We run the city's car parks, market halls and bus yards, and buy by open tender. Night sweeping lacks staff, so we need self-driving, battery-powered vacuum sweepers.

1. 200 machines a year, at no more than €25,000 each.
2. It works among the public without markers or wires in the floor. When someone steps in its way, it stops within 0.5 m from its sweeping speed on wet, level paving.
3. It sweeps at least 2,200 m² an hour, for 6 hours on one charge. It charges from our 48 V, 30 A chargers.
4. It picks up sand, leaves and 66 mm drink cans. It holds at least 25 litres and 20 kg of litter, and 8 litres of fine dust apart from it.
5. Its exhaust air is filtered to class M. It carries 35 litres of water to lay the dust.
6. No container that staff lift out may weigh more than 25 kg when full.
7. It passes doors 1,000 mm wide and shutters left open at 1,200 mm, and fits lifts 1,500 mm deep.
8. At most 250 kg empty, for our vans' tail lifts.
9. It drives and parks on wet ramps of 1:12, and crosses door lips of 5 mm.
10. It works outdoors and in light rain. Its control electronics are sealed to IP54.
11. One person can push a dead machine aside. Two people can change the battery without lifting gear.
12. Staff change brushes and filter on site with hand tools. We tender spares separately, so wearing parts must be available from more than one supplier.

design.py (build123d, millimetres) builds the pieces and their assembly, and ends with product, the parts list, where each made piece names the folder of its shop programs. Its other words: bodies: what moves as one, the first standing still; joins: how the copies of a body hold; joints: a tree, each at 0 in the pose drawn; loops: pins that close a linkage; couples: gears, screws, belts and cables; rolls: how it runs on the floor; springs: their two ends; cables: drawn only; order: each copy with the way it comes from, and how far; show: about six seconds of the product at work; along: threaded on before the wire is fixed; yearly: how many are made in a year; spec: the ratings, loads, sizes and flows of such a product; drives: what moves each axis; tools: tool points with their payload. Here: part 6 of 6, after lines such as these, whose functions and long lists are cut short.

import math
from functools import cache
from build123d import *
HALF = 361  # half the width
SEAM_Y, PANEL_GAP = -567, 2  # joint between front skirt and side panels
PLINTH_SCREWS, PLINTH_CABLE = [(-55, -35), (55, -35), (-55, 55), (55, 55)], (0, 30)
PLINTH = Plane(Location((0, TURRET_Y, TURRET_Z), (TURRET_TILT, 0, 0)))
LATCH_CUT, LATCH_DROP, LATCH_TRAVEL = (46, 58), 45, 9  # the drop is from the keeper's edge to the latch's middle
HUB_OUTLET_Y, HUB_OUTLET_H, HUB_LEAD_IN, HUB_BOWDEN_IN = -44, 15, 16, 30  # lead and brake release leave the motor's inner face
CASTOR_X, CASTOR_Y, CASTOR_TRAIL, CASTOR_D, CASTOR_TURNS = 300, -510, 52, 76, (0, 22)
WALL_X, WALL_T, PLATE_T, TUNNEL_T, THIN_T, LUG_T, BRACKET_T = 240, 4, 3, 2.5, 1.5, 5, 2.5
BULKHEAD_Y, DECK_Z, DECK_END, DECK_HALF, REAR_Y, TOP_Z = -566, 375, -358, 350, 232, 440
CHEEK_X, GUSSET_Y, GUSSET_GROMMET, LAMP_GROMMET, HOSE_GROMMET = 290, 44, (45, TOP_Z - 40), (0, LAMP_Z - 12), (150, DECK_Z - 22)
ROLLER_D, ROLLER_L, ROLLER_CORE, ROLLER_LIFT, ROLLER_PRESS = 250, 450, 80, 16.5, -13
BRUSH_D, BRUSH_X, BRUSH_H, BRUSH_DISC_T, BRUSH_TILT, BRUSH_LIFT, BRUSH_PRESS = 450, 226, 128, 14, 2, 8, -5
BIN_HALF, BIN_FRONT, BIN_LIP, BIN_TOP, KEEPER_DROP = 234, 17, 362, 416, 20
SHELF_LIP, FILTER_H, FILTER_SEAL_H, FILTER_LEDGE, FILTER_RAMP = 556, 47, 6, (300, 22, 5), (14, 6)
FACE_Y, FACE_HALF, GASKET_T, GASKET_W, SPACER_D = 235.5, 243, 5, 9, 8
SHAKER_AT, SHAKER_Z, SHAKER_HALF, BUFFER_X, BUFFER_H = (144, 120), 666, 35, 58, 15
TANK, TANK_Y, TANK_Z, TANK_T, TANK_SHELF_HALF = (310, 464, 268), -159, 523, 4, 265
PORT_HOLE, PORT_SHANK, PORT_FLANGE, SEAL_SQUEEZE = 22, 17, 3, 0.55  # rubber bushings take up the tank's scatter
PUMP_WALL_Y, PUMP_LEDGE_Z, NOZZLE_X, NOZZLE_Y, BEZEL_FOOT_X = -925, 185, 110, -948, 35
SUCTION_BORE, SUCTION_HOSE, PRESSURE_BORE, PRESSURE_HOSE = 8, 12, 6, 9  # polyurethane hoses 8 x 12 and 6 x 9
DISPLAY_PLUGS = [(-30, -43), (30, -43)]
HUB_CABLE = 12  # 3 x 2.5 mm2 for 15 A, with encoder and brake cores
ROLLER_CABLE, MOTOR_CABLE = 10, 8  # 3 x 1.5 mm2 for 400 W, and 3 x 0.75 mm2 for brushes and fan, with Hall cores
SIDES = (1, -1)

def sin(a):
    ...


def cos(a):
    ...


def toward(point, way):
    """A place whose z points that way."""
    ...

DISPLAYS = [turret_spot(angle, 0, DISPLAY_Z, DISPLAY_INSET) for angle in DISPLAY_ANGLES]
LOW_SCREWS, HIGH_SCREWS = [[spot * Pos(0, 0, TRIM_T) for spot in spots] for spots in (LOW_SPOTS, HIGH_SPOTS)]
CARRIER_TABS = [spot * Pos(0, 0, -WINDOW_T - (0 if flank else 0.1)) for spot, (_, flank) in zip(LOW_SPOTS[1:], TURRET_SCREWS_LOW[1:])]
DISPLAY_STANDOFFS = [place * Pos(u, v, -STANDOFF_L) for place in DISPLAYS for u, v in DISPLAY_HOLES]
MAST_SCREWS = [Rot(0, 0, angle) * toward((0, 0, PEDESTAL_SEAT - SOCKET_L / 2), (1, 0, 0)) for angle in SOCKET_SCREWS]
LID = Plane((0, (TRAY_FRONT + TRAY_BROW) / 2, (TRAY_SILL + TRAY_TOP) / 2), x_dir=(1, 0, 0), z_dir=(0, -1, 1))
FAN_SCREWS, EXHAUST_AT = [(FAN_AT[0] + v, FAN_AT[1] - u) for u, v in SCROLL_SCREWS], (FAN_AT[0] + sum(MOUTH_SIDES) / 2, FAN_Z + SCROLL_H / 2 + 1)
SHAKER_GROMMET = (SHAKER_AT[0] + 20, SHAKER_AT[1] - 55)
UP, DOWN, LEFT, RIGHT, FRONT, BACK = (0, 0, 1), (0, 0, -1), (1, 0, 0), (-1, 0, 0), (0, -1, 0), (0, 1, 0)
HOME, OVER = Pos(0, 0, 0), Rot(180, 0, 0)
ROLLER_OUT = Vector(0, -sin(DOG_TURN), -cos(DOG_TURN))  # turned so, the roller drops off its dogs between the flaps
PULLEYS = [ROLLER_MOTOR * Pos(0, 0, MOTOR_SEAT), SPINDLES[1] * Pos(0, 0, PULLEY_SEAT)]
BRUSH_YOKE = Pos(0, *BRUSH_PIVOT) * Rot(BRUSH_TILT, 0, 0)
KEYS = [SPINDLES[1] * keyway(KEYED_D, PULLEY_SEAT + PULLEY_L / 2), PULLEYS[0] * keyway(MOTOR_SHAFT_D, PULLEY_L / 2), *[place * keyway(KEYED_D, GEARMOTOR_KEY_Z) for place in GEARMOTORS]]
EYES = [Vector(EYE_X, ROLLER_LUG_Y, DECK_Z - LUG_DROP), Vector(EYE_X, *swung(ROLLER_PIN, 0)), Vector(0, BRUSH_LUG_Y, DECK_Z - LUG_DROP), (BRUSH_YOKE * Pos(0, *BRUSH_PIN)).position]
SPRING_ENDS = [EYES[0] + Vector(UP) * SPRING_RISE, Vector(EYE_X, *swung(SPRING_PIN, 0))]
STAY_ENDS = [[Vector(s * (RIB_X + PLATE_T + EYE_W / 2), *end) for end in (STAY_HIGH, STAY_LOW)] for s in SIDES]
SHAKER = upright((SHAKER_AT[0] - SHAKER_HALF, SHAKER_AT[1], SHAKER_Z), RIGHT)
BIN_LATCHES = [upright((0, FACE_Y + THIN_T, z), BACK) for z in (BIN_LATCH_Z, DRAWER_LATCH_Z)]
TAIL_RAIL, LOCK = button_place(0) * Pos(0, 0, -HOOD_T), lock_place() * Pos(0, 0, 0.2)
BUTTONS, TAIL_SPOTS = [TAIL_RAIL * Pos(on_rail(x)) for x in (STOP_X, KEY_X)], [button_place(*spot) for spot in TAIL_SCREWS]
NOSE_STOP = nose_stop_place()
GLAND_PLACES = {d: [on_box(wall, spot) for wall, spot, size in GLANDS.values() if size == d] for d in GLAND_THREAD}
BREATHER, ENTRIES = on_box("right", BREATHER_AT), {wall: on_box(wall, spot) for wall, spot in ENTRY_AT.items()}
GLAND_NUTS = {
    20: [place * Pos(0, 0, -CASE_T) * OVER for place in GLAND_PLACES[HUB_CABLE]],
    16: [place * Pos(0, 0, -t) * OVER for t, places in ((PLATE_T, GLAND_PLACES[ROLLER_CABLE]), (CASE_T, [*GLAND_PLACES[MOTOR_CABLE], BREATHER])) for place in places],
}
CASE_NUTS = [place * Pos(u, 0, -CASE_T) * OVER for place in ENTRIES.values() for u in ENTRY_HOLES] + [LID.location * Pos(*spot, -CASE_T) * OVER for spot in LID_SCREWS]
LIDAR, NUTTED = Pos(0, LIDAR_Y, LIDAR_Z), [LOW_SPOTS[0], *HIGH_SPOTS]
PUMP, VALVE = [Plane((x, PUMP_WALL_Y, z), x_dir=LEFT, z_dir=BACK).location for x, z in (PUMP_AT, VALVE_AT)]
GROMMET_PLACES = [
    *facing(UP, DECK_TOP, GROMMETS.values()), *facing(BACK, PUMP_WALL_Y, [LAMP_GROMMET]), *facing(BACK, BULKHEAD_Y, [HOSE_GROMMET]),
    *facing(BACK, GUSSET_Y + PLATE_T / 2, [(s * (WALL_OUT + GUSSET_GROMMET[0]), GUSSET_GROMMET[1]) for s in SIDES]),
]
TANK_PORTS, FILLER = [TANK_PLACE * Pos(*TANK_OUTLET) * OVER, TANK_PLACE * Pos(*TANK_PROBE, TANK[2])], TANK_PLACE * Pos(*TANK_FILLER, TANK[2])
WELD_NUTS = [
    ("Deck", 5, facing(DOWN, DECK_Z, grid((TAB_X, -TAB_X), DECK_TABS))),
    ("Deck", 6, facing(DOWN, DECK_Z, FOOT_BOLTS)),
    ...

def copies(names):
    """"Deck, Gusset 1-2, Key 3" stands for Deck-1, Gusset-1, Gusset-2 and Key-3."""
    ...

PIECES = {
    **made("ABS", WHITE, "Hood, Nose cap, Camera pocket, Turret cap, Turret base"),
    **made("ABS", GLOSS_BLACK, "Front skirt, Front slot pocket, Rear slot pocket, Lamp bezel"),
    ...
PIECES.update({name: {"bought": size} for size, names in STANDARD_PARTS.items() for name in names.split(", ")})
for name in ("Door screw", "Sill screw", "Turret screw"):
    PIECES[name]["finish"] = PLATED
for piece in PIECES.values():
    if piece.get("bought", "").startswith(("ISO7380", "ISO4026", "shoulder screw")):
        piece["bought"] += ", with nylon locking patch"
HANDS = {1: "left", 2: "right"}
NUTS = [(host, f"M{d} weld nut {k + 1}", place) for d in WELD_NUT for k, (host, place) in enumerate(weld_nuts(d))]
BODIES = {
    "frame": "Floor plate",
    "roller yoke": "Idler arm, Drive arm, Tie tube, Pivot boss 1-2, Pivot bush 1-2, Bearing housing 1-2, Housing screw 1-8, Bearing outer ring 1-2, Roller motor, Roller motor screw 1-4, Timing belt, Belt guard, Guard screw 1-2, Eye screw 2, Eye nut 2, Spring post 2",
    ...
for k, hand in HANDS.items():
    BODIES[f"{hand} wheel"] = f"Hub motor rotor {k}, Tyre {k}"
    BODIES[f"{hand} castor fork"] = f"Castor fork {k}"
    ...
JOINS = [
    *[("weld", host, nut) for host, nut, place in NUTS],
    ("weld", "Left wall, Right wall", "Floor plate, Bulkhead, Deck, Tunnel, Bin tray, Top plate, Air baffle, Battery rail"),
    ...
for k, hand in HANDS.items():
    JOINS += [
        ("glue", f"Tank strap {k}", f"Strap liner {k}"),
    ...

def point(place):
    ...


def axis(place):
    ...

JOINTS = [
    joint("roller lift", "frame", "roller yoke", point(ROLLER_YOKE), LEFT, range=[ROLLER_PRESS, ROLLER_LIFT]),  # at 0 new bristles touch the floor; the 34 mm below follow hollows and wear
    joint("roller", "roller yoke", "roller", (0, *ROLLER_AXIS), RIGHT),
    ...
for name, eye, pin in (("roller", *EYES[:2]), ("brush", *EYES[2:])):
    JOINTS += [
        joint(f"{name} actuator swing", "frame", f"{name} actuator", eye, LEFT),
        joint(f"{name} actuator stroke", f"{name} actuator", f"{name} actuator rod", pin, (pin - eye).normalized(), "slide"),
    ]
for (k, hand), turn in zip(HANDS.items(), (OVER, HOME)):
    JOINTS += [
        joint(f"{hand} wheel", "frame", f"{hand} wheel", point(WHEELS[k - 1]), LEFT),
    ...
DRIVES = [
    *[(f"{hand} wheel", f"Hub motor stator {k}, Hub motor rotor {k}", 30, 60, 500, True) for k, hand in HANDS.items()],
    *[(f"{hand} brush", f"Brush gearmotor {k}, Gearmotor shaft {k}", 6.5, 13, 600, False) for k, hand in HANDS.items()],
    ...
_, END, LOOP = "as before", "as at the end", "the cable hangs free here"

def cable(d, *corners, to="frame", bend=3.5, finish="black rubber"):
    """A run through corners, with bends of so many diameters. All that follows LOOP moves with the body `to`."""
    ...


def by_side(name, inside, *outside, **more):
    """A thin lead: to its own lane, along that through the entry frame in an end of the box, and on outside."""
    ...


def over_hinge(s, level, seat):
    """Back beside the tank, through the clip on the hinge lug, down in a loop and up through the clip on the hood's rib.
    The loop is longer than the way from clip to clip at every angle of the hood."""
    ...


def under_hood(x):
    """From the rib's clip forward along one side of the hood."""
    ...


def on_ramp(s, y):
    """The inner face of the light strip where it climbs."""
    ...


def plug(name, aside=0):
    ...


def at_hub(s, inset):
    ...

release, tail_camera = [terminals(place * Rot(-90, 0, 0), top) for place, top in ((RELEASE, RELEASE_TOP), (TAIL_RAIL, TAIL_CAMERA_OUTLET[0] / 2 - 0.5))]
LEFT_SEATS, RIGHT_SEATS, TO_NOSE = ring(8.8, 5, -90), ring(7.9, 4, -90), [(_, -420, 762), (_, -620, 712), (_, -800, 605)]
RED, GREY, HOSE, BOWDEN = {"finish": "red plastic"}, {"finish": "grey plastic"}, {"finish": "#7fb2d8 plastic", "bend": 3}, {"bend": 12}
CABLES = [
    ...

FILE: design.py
    *[cable(4, on_ramp(s, SEAM_Y + 20), (s * (HALF - 28), _, _), (_, END, END), on_ramp(s, SEAM_Y - 20)) for s in SIDES],
    by_side("shaker", [plug("shaker")], (_, _, 668), (_, -25, _), (-258, 12, _), (_, _, 776), (-120, 20, _), (*SHAKER_GROMMET, _), (_, _, END), (SHAKER_AT[0] + 6, SHAKER_AT[1] - 18, SHAKER_Z)),
    by_side(
        "display", [plug("display")], *over_hinge(-1, 702, RIGHT_SEATS[3]), *under_hood(-275), (_, -321, 764), (-200, _, _), (-100, _, 806),
        *[point(PLINTH.location * Pos(*PLINTH_CABLE, z)) for z in (-32, 42)], *[point(DISPLAYS[0] * Pos(*DISPLAY_PLUGS[0], z)) for z in (-30, 0)], to="hood",
    ),
    *[cable(3, LOOP, *[point(a * Pos(*DISPLAY_PLUGS[1], z)) for z in (0, -20)], *[point(b * Pos(*DISPLAY_PLUGS[0], z)) for z in (-20, 0)], to="hood") for a, b in zip(DISPLAYS, DISPLAYS[1:])],
    # Bowden cables from the hand lever to the two brakes
    cable(5, release(7, -8), (_, _, 420), (END, END, _), at_hub(1, HUB_BOWDEN_IN), **BOWDEN),
    cable(5, release(-7, -8), (_, _, 425), (296, -80, 470), (200, END, 495), (END, _, _), at_hub(-1, HUB_BOWDEN_IN), **BOWDEN),
    # Water. Each hose is pushed over its barb and held by an ear clip
    cable(SUCTION_HOSE, point(TANK_PORTS[0] * Pos(0, 0, PORT_FLANGE + 52)), (_, _, HOSE_GROMMET[1]), (_, -640, _), (95, -760, END), (_, END, _), point(PUMP * Pos(64, 0, 30)), **HOSE),
    cable(PRESSURE_HOSE, point(PUMP * Pos(32, 36, 16)), (_, _, END), point(VALVE * Pos(34, 0, 16)), **HOSE),
    *[cable(PRESSURE_HOSE, point(VALVE * Pos(-34, -s * 6, 16)), (s * 6 - 162, _, _), (_, END, level), (END, _, _), (s * NOZZLE_X, NOZZLE_Y, PUMP_LEDGE_Z + 20), **HOSE) for s, level in zip(SIDES, (298, 262))],
]


# ---------------------------------------------------------------- order of assembly
def put(names, way=None, travel=60):
    return {"put": copies(names), **({"from": list(way), "travel": travel} if way else {})}


def lead_in(names, *moves):
    """Several straight moves, from the piece's place outward."""
    return {"put": copies(names), "path": [list(Vector(way) * far) for way, far in moves]}


def one_by_one(name, places, first=1):
    return [put(f"{name} {first + k}", axis(place)) for k, place in enumerate(places)]


def hooked_in(k):
    """A bin's latch: the slide is passed through the cut-out aslant and swung home, and the cup snaps in round it."""
    keeper, slant = (0, REAR_Y - PLATE_T, BIN_LATCHES[k - 1].position.Z + LATCH_DROP), 20
    return [{**lead_in(f"Bin latch slide {k}", ((0, sin(slant), -cos(slant)), 30), (BACK, 60)), "turn": {"at": list(keeper), "axis": list(LEFT), "angle": slant}}, put(f"Bin latch cup {k}", BACK)]


def group(name, *steps):
    return {"group": name, "steps": list(steps)}


def nutted(piece):
    """A piece gets its weld nuts before it goes anywhere."""
    return group(f"{piece} with nuts", put(piece), *[put(nut, axis(place), 20) for host, nut, place in NUTS if host == piece])


def into_box(name, place):
    """In through the middle of the lid's opening, and onto a place on the box's inner wall."""
    step = 40
    return lead_in(name, (axis(place), step), (LID.origin - LID.z_dir * step - (place * Pos(0, 0, step)).position, 1), (LID.z_dir, 400))


def run(name, k, count):
    """The k-th set of so many copies."""
    return f"{name} {count * (k - 1) + 1}-{count * k}"


OUT, IN, FAR = {1: LEFT, 2: RIGHT}, {1: RIGHT, 2: LEFT}, 800
BRUSH_UP, BRUSH_DOWN, PLINTH_UP = axis(BRUSH_YOKE), axis(BRUSH_YOKE * OVER), axis(PLINTH.location)

# The chassis is welded in a jig and coated
ORDER = [
    *map(nutted, dict.fromkeys(host for host, size, places in WELD_NUTS)),
    put("Floor plate"), put("Battery rail", UP), put("Left wall, Right wall", UP, 200), put("@Bulkhead with nuts", FRONT), put("@Tunnel with nuts", UP, 400), put("@Bin tray with nuts", DOWN),
    put("Gusset 1", LEFT), put("Gusset 2", RIGHT), put("Air baffle", UP), put("@Top plate with nuts", UP), put("@Deck with nuts", UP), put("Nose cheek 1-2", FRONT, 400),
    put("Deck spine", FRONT, 450), put("@Pump bracket with nuts", DOWN, 300), group("lug", put("Actuator lug 1"), put("Spring post 1", LEFT)), lead_in("@lug", (DOWN, 30), (RIGHT, 150)),
    put("Pivot boss 3", LEFT), put("Pivot boss 4", RIGHT), put("Bumper rail 1-4", FRONT, 450),
    put("@Filter box with nuts", UP), put("@Filter shelf with nuts", BACK, 260), put("Filter ledge 1", UP, 140), put("@Filter partition with nuts", BACK, 260), put("@Filter rim with nuts", UP),
    put("Hinge lug 1", LEFT), put("Hinge lug 2", RIGHT),
    put("Pivot bush 3", RIGHT), put("Pivot bush 4", LEFT), *one_by_one("Grommet", GROMMET_PLACES), put("Bin runner 1-4", BACK, 240),
]
for k in HANDS:
    ORDER += [put(f"Axle block {k}", OUT[k]), put(run("Block screw", k, 4), IN[k])]

# Main roller
ORDER += [
    group("roller yoke", put("Tie tube"), put("Idler arm", LEFT), put("Drive arm", RIGHT), put("Spring post 2", RIGHT), *[put(f"Pivot boss {k}", OUT[k]) for k in HANDS], *[put(f"Pivot bush {k}", IN[k]) for k in HANDS]),
    put("@roller yoke", UP, FAR),
]
for k, stub in zip(HANDS, ("Idler spindle", "Drive spindle")):
    ORDER += [
        put(f"Pivot screw {k}", OUT[k]), put(f"Pivot nut {k}", IN[k]),
        group(stub, put(f"Bearing housing {k}"), put(f"Bearing outer ring {k}, Bearing inner ring {k}", IN[k]), put(stub, IN[k], 100)),
        lead_in(f"@{stub}", (IN[k], 80), (DOWN, 200)), put(run("Housing screw", k, 4), OUT[k]),
        put(f"Side flap {k}", DOWN), put(f"Side clamp strip {k}", DOWN), lead_in(run("Side flap screw", k, 4), (IN[k], 12), (DOWN, 80)),
    ]
ORDER += [
    put("Front flap, Rear flap", DOWN, 120), put("Cross clamp strip 1-2", DOWN, 120), lead_in("Flap screw 1-8", (FRONT, 12), (DOWN, 120)),
    lead_in("Main roller brush", (ROLLER_OUT, 58), (DOWN, 240)), put("Roller screw 1-2", ROLLER_OUT, 150),
    group("roller motor", put("Roller motor, Roller motor shaft"), put("Key 2", axis(KEYS[1]))),
    lead_in("@roller motor", (LEFT, 50), (UP, 200)), put("Roller motor screw 1-4", RIGHT), put("Key 1", axis(KEYS[0]), 20),
    put("Motor pulley, Roller pulley", RIGHT), *[put(f"Pulley set screw {k + 1}", axis(place * toward((0, 0, 0), FRONT)), 30) for k, place in enumerate(PULLEYS)],
    {"put": copies("Timing belt"), "in_place": "wound"},  # it is looped over the pulleys with the motor slid in, and tightened by sliding the motor out
    put("Belt guard", RIGHT, 120), put("Guard screw 1-2", RIGHT),
    put("Lift actuator 1, Actuator rod 1", DOWN, 60), put("Eye screw 1", LEFT), put("Eye screw 2", RIGHT), put("Eye nut 1", RIGHT), put("Eye nut 2", LEFT),
    put("Balance spring", DOWN, 14),
]

# Side brushes
ORDER += [
    group(
        "brush yoke", put("Cross bar"), put("Lift lever", RIGHT, 320), put("Brush arm 1", LEFT, 150), put("Brush arm 2", RIGHT, 150),
        *[put(f"Brush gearmotor {k}, Gearmotor shaft {k}", BRUSH_UP, 100) for k in HANDS], put("Gearmotor screw 1-8", BRUSH_DOWN), *one_by_one("Key", KEYS[2:], 3),
        put("Brush hub 1-2", BRUSH_DOWN), put("Hub washer 1-2", BRUSH_DOWN), put("Hub screw 1-2", BRUSH_DOWN),
    ),
    put("Water pump, Water valve", BACK, 30), put("Pump screw 1-4", FRONT), put("Mist nozzle 1-2", DOWN), put("Nozzle nut 1-2", UP),
    put("@brush yoke", DOWN, 300), put("Pivot screw 3", LEFT), put("Pivot screw 4", RIGHT),
    lead_in("Lift actuator 2, Actuator rod 2", (LEFT, 85), (FRONT, 40), (DOWN, 340)), put("Eye screw 3-4", LEFT), put("Eye nut 3-4", RIGHT),
]

# Running gear
for k in HANDS:
    ORDER += [
        put(f"Hub motor stator {k}, Hub motor rotor {k}, Tyre {k}", OUT[k], 150), put(f"Axle cap {k}", DOWN, 160), put(run("Axle screw", k, 4), DOWN),
        put(f"Castor head {k}, Castor fork {k}, Castor wheel {k}, Castor tyre {k}", DOWN),
        *[lead_in(f"Castor nut {4 * k - n}, Castor nut {4 * k - n - 2}", (way, 50), (DOWN, 10)) for n, way in enumerate((BACK, FRONT))], put(run("Castor screw", k, 4), UP),
    ]

# Fan, shaker and filter
ORDER += [
    group("shaker", put("Shaker bracket"), lead_in("Shaker motor, Shaker shaft", (LEFT, 18), (UP, 60)), put("Shaker screw 1-2", RIGHT), group("weight", put("Eccentric"), put("Eccentric set screw", axis(SHAKER * toward((0, 0, 0), LEFT)))), put("@weight", RIGHT)),
    group("blower", put("Fan scroll"), put("Fan motor, Fan motor shaft", UP), put("Fan motor screw 1-4", DOWN), put("Fan impeller", DOWN), put("Impeller washer", DOWN), put("Impeller screw", DOWN)),
    group(
        "fan plate", put("@Fan plate with nuts"), put("Blind grommet", UP), *[put(f"Mount lower plate {k}, Mount rubber {k}, Mount upper plate {k}", DOWN) for k in HANDS],
        put("Mount screw 3-4", UP), put("@shaker", DOWN), put("Mount screw 1-2", DOWN), put("@blower", UP), put("Scroll screw 1-4", UP),
    ),
    lead_in("Pleated filter, Filter seal", (BACK, 8), ((0, 12, -FILTER_LEDGE[2]), 1), (BACK, 240)), put("@fan plate", UP, 100), put("Fan plate screw 1-7", UP),
    group("hatch", put("Filter hatch"), put("Hatch spacer 1-4, Filter ledge 2", FRONT), put("Hatch gasket", FRONT)), put("@hatch", BACK), put("Hatch screw 1-4", BACK),
]

# Electrics and water
ORDER += [
    put("Speaker", RIGHT), put("Speaker screw 1-2", UP), put("Bin switch", LEFT, 140), put("Bin switch nut 1", RIGHT), put("Bin switch nut 2", LEFT, 140),
    put("Hood switch", UP), put("Hood switch nut 1", UP), put("Hood switch nut 2", DOWN), put("Hood buffer 1-2", UP),
    # The box is welded and anodised before its nuts are pressed in
    group(
        "tray", put("Electronics tray"), put("Tray front", UP), put("Left tray end", LEFT), put("Right tray end", RIGHT),
        put("Standoff 1-4, Tray clinch nut 1-6", BACK), put("Deck clinch nut 1-24", DOWN, 20), *[into_box(f"Case clinch nut {k + 1}", place) for k, place in enumerate(CASE_NUTS)],
        *one_by_one("Large gland", GLAND_PLACES[HUB_CABLE]), put("Roller gland", BACK), *one_by_one("Small gland", GLAND_PLACES[MOTOR_CABLE]), put("Breather", RIGHT),
        *[into_box(f"M{d} gland nut {k + 1}", place) for d, places in GLAND_NUTS.items() for k, place in enumerate(places)],
        *[put(names, axis(place)) for k, (wall, place) in enumerate(ENTRIES.items(), 1) for names in (f"{wall.title()} gland frame", run("Entry screw", k, 2))],
        lead_in("Traction driver, Fuse block, Contactor, Charge relay, Motor driver 3-4", (UP, 160), (FRONT, 400)), put("Inertial unit, Precharge unit, Motor driver 1-2, Converter 1-2", UP, 400),
        lead_in("Deck unit screw 1-24", (UP, 160), (FRONT, 400)),
        put("Controller board, Navigation computer, Router, Safety relay", FRONT, 400), put("Board screw 1-4, Tray unit screw 1-6", FRONT, 400),
    ),
    group("shelf", put("@Tank shelf with nuts"), put("Actuator lug 2-3", UP)), put("@shelf", FRONT, 100), put("Shelf screw 1-3", FRONT),
    lead_in("@tray", (UP, 6), (FRONT, 35), (UP, 400)), lead_in("Foot screw 1-4", (UP, 160), (FRONT, 400)), put("Tray screw 1-3", FRONT, 400),
    group("lid", put("Tray lid"), put("Lid spacer 1-10", -LID.z_dir), put("Lid gasket", -LID.z_dir)), put("@lid", LID.z_dir), put("Lid screw 1-10", LID.z_dir),
    group(
        "tank", put("Water tank"), put("Filler neck", UP), put("Tank bushing 1", DOWN), put("Tank bushing 2", UP), put("Outlet strainer", DOWN), put("Level sensor", UP, 300),
        put("Neck seal", UP), put("Filler cap", UP),
    ),
    *[group(f"strap {k} with liner", put(f"Tank strap {k}"), put(f"Strap liner {k}", DOWN, 300)) for k in HANDS],
    put("@tank", UP, 300), put("@strap 1 with liner", UP, 360), put("@strap 2 with liner", UP, 360), put("Strap screw 1-4", UP),
    put("Battery", LEFT, FAR), put("Battery washer 1-2", UP), put("Battery screw 1-2", UP),
]

# The hood's frame is welded, coated and hung on its hinges and gas springs
ORDER += [
    group(
        "hood frame", put("Roof plate"), put("Mast", UP, 100), put("Cross rib 1-2", DOWN), *[put(f"Hood rib {k}", OUT[k]) for k in HANDS], put("Nose rib", FRONT), put("@Tail rail with nuts", BACK), put("Hood foot 1-2", DOWN),
        *[put(f"Pivot boss {k + 4}", OUT[k]) for k in HANDS], *[put(f"Pivot bush {k + 4}", IN[k]) for k in HANDS], lead_in("Exhaust seal", (FRONT, 20), (DOWN, 400)),
    ),
    put("@hood frame", UP, 500),
]
for k in HANDS:
    ORDER += [
        put(f"Pivot screw {k + 4}", OUT[k]), put(f"Pivot nut {k + 2}", IN[k]), put(f"Gas spring tube {k}, Gas spring rod {k}", OUT[k]),
        put(f"Eye screw {k + 4}, Eye screw {k + 6}", OUT[k]), put(f"Eye nut {k + 4}", IN[k]), lead_in(f"Eye nut {k + 6}", (IN[k], 7), (UP, 100)),
        put(f"Harness clip {k}, Harness clip {k + 2}", OUT[k]), put(f"Clip screw {k}, Clip screw {k + 2}", OUT[k]),
    ]

# Lower covers. Like every welded group, a panel is coated after its last weld and before anything else goes on
DOOR_WELDS = [put("Door stop, Socket bracket", RIGHT), put("Charge door", LEFT), *[put(f"Barrel hinge pin {k}, Barrel hinge sleeve {k}", LEFT) for k in HANDS]]
DOOR_FITTINGS = [put("Charge socket", LEFT, 100), put("Socket nut", RIGHT), lead_in("Brake release base, Brake release lever", (UP, 90), (RIGHT, 100)), put("Release screw 1-2", RIGHT)]
DOOR_FITTINGS += [put("Charge latch cup", LEFT), lead_in("Charge latch slide", (RIGHT, 17), (DOWN, 300))]
for k, hand in HANDS.items():
    ORDER += [
        group(f"{hand} front pocket", put(f"Front slot pocket {k}"), put(run("Scanner spacer", k, 2), UP)),
        group(f"{hand} rear scanner", put(f"Rear slot pocket {k}"), put(f"Scanner body {k + 2}, Scanner window {k + 2}", OUT[k], 100), put(run("Pocket screw", k, 2), UP)),
        group(
            f"{hand} panel", put(f"{hand.title()} panel"), put(run("Clinch nut", k, 2), OUT[k], 20), *DOOR_WELDS * (hand == "left"),
            put(f"Panel tab {k}, Panel tab {k + 2}, Panel tab {k + 4}, Panel rail {k}", IN[k], 140), put(f"Hood guide {k}, Hood guide {k + 2}", UP),
            *DOOR_FITTINGS * (hand == "left"), put(f"{hand.title()} light strip", UP), lead_in(f"@{hand} rear scanner", (FRONT, 20), (DOWN, 260)),
        ),
        put(f"@{hand} panel", OUT[k], 200), put(f"Tab screw {k}, Tab screw {k + 2}, Tab screw {k + 4}", UP), put(run("Panel screw", k, 2), IN[k]),
    ]
ORDER += [
    group("lamp", put("Lamp bezel"), put("Headlamp, Headlamp lens", FRONT), put("Lamp screw 1-2", BACK)),
    group("skirt", put("Front skirt"), put("Front light strip", UP, 200), put("@lamp", BACK), put("@left front pocket", (-1, 1, 0)), put("@right front pocket", (1, 1, 0))),
    put("@skirt", FRONT, 500), put("Skirt screw 1", LEFT), put("Skirt screw 2", RIGHT), put("Bezel screw 1-2", DOWN), put("Rail grommet 1-2", UP, 20),
    *[put(f"Scanner body {k}, Scanner window {k}", OUT[k], 100) for k in HANDS], put("Scanner screw 1-4", UP),
]

# Doors and bins
ORDER += [
    group("battery door", put("Battery door"), *[put(f"Hinge sill leaf {k}, Hinge door leaf {k}", RIGHT) for k in HANDS], put("Door screw 1-4", LEFT), put("Door latch cup", LEFT), put("Door latch slide", RIGHT)),
    lead_in("@battery door", (DOWN, 10), (LEFT, 80)), put("Sill screw 1-4", DOWN),
    group("litter bin", put("Bin body"), put("Bin front", FRONT), put("Carry bar", LEFT, 500), put("Bin face", BACK), put("Handle plate", UP, 220), put("Bin gasket", FRONT, 260), put("Bin handle", BACK), put("Handle screw 1-2", FRONT)),
    group("dust box", put("Dust box body"), put("Dust box front", FRONT), put("Dust box end", UP, 140), put("Dust box bar", FRONT, 200), put("@Dust box face with nuts", BACK), put("Dust box gasket", FRONT, 260)),
    put("@litter bin", BACK, 260), *hooked_in(1), put("@dust box", BACK, 260), *hooked_in(2), put("Dust box handle", BACK), put("Dust box screw 1-2", BACK),
]

# Hood and turret. The camera's screws and the lock's cam are fitted with the hood open; the ways listed are those that stay free when it is shut
ORDER += [
    group(
        "hood", put("Hood"), put("Camera pocket", BACK), put("Antenna", UP), put("Nose cap", UP), put("Turret seal", UP),
        put("Hood lock body, Hood lock barrel", axis(LOCK)), put("Hood lock nut", axis(LOCK * OVER)),
        put("Emergency stop button 2", axis(NOSE_STOP)), put("Contact block 3", axis(NOSE_STOP * OVER)),
    ),
    put("Contact block 1-2", axis(BUTTONS[0] * OVER), 20), put("@hood", UP, FAR), put("Emergency stop button, Key switch, Tail camera, Tail washer 1-4", axis(TAIL_RAIL)),
    put("Tail screw 1-4, Rail screw 1-2", axis(TAIL_RAIL)),
    put("Depth camera", FRONT, 100), *[lead_in(f"Camera screw {k}", (BACK, 120), (IN[k], 275), (BACK, 610), (DOWN, 500)) for k in HANDS],
    *[lead_in(name, (axis(LOCK * OVER), 10), (DOWN, 25), (LEFT, 142), (BACK, 200), (RIGHT, 60), (DOWN, 400)) for name in ("Hood lock cam", "Cam washer", "Cam screw")],
    put("Side brush 1-2", BRUSH_DOWN), put("Brush screw 1-6", BRUSH_DOWN),
    group(
        "display", put("Display carrier"), *[lead_in(f"Carrier clinch nut {k + 1}", (axis(spot * OVER), 4), (UP, 200)) for k, spot in enumerate(CARRIER_TABS)],
        *one_by_one("Standoff", [place * OVER for place in DISPLAY_STANDOFFS], 5), *one_by_one("Display board", DISPLAYS), *[put(run("Display screw", k + 1, 2), axis(place)) for k, place in enumerate(DISPLAYS)],
    ),
    put("@display", UP, 200), put("Plinth screw 1-4", PLINTH_UP),
    # The lidar's lead is dropped through the mast, and plugged in with the hood open
    group("lidar", put("Pedestal"), put("Lidar base, Lidar window, Lidar lid", UP), put("Pedestal screw 1-3", DOWN)),
    put("@lidar", UP), *one_by_one("Mast set screw", [LIDAR * place for place in MAST_SCREWS]),
    group(
        "turret", put("Turret window"), put("Turret cap", UP, 200), put("Crown seal", UP), put("Turret base", FRONT, 400), *one_by_one("Turret screw", LOW_SCREWS[:1]), *one_by_one("Turret screw", HIGH_SCREWS, 6),
        *[lead_in(f"Turret nut {k + 1}", (axis(spot * OVER), 15), (DOWN, 200)) for k, spot in enumerate(NUTTED)],
    ),
    put("@turret", UP, 300), *one_by_one("Turret screw", LOW_SCREWS[1:], 2),
]


def sweeping(seconds):
    """Where the brushes, the roller and the fan stand after so many seconds of work."""
    return {"left brush": 360 * seconds, "right brush": 360 * seconds, "roller": 720 * seconds, "fan": 1440 * seconds}


product = {
    "name": "Autonomous vacuum sweeper",
    "yearly": 200,
    "pieces": PIECES,

    "bodies": {body: copies(names) for body, names in BODIES.items()},
    "joins": [[a, b, how] for how, firsts, seconds in JOINS for a in copies(firsts) for b in copies(seconds)],
    "joints": JOINTS,
    "loops": [
        *[{"between": [f"{name} actuator rod", f"{name} yoke"], "at": list(pin), "axis": list(LEFT)} for name, pin in zip(("roller", "brush"), EYES[1::2])],
        *[{"between": [f"{hand} gas spring rod", "frame"], "at": list(ends[1]), "axis": list(LEFT)} for hand, ends in zip(HANDS.values(), STAY_ENDS)],
    ],
    "springs": [{"copy": "Balance spring-1", "from": ["frame", list(SPRING_ENDS[0])], "to": ["roller yoke", list(SPRING_ENDS[1])]}],
    "couples": [{"follows": "roller motor", "drive": "roller", "between": ["Motor pulley-1", "Roller pulley-1"], "belt": "Timing belt-1"}],
    "drives": [{"joint": name, "by": copies(parts), "rated": rated, "peak": peak, "speed": speed, "brake": brake} for name, parts, rated, peak, speed, brake in DRIVES],
    "tools": [{"on": "Water tank-1", "at": [0, TANK_Y, TANK_Z + TANK[2] / 2], "payload_kg": 35}, {"on": "Bin body-1", "at": [0, (BIN_FRONT + FACE_Y) / 2, BIN_LIP / 2], "payload_kg": 20}],
    # The braked wheels carry 36% of the empty robot and 47% of the full one. On wet paving they stop it from its working 0.8 m/s in 0.3 m and hold it on 11%.
    # It is for grades up to 1:12; the inertial unit slows it to 0.4 m/s downhill and turns it back from anything steeper.
    "rolls": {"along": list(FRONT), "wheels": [[f"{hand} {wheel}", f"{tyre}-{k}"] for wheel, tyre in (("wheel", "Tyre"), ("castor wheel", "Castor tyre")) for k, hand in HANDS.items()]},
    # 48 V: battery, with its BMS and 80 A fuse -> contactor -> fuse block, in 16 mm2; minus goes straight to the block's bar.
    #   The precharge unit fills the drivers' capacitors before the contactor closes. Its 6.8 ohm reach 90% with up to 30 W on the bus, where only the five idle drivers hang, 8 W.
    #   Charging socket -> charge relay with its 40 A fuse -> BMS, in 6 mm2. The socket is dead until the charger's pilot closes the relay; the pilot also bars travel.
    #   30 A, 6 mm2 -> traction driver, 2 x 15 A, 2.5 mm2 -> hub motors, with their encoders and brakes.
    #   25 A, 4 mm2 -> four drivers, each limited to its motor's peak -> left brush, right brush, roller, fan, with their Hall sensors.
    #   7.5 A -> converter 2, which the contactor's auxiliary contact switches on. 5 A, tapped ahead of the contactor -> converter 1, which the key switches on.
    # 12 V logic, 15 A, 2.5 mm2: converter 1 -> fuse block -> computer 7.5 A, router 2 A, safety relay 2 A. The computer feeds and reads lidar, both cameras, four scanners, inertial unit and speaker.
    # 12 V work, 15 A, 2.5 mm2: converter 2 -> controller board. Two current-limited bridges -> lift actuators, with their potentiometers. Every other output has a fuse of its own:
    #   pump 3 A, valve 1 A, shaker 2 A, lamp 2 A, the three light strips 3 A, the displays 3 A (which the controller dims to 24 W in all), level sensor 0.5 A.
    # Both stop buttons in series, key, bin switch, hood switch, the brake release's switch, the protective fields of the four scanners and the tail camera, and the computer's watchdog -> safety relay.
    #   It has two ways to stop: the contactor's coil, whose mirror contact it reads before a restart, and the drivers' torque-off and enable inputs.
    #   Either cuts the drives, and the spring brakes close. Without any power, the lever behind the charge door opens both, so that the robot can be pushed.
    # CAN joins computer, controller, drivers and battery. The harness is tied to the deck, the box and the hood; its ties aren't drawn
    "cables": CABLES,
    "order": ORDER,
    "show": [
        {"light": True, "seconds": 0.2},
        {"move": {f"{hand} castor swivel": 180 - turn for hand, turn in zip(HANDS.values(), CASTOR_TURNS)}, "seconds": 0.4},
        {"move": {"roll": 900, **sweeping(3)}, "seconds": 3, "steady": True},
        {"move": {"brush lift": BRUSH_LIFT, "roller lift": ROLLER_LIFT, "shaker": 1440}, "seconds": 1},
        {"move": {"litter bin latch": LATCH_TRAVEL}, "seconds": 0.2},
        {"move": {"litter bin": 180}, "seconds": 0.6},
        {"move": {"litter bin": 0}, "seconds": 0.6},
        {"move": {"litter bin latch": 0, "brush lift": 0, "roller lift": 0}, "seconds": 0.6},
    ],
    "spec": {
        "grams": 220000, "volts": 48, "watts": 800, "run_hours": 6, "use": "outdoor", "rpm": 3000,
        "flows": [
            {"of": "air", "bar": 0.005, "in": [0, 0, BIN_LIP], "out": [EXHAUST_AT[0], REAR_Y + 6, EXHAUST_AT[1]], "bore": 8},
            {"of": "water", "bar": 0.03, "in": point(FILLER), "out": point(TANK_PORTS[0] * Pos(0, 0, 45)), "bore": 5},  # it goes on through hoses, pump and valve to the nozzles, at 5 bar
        ],
    },
}
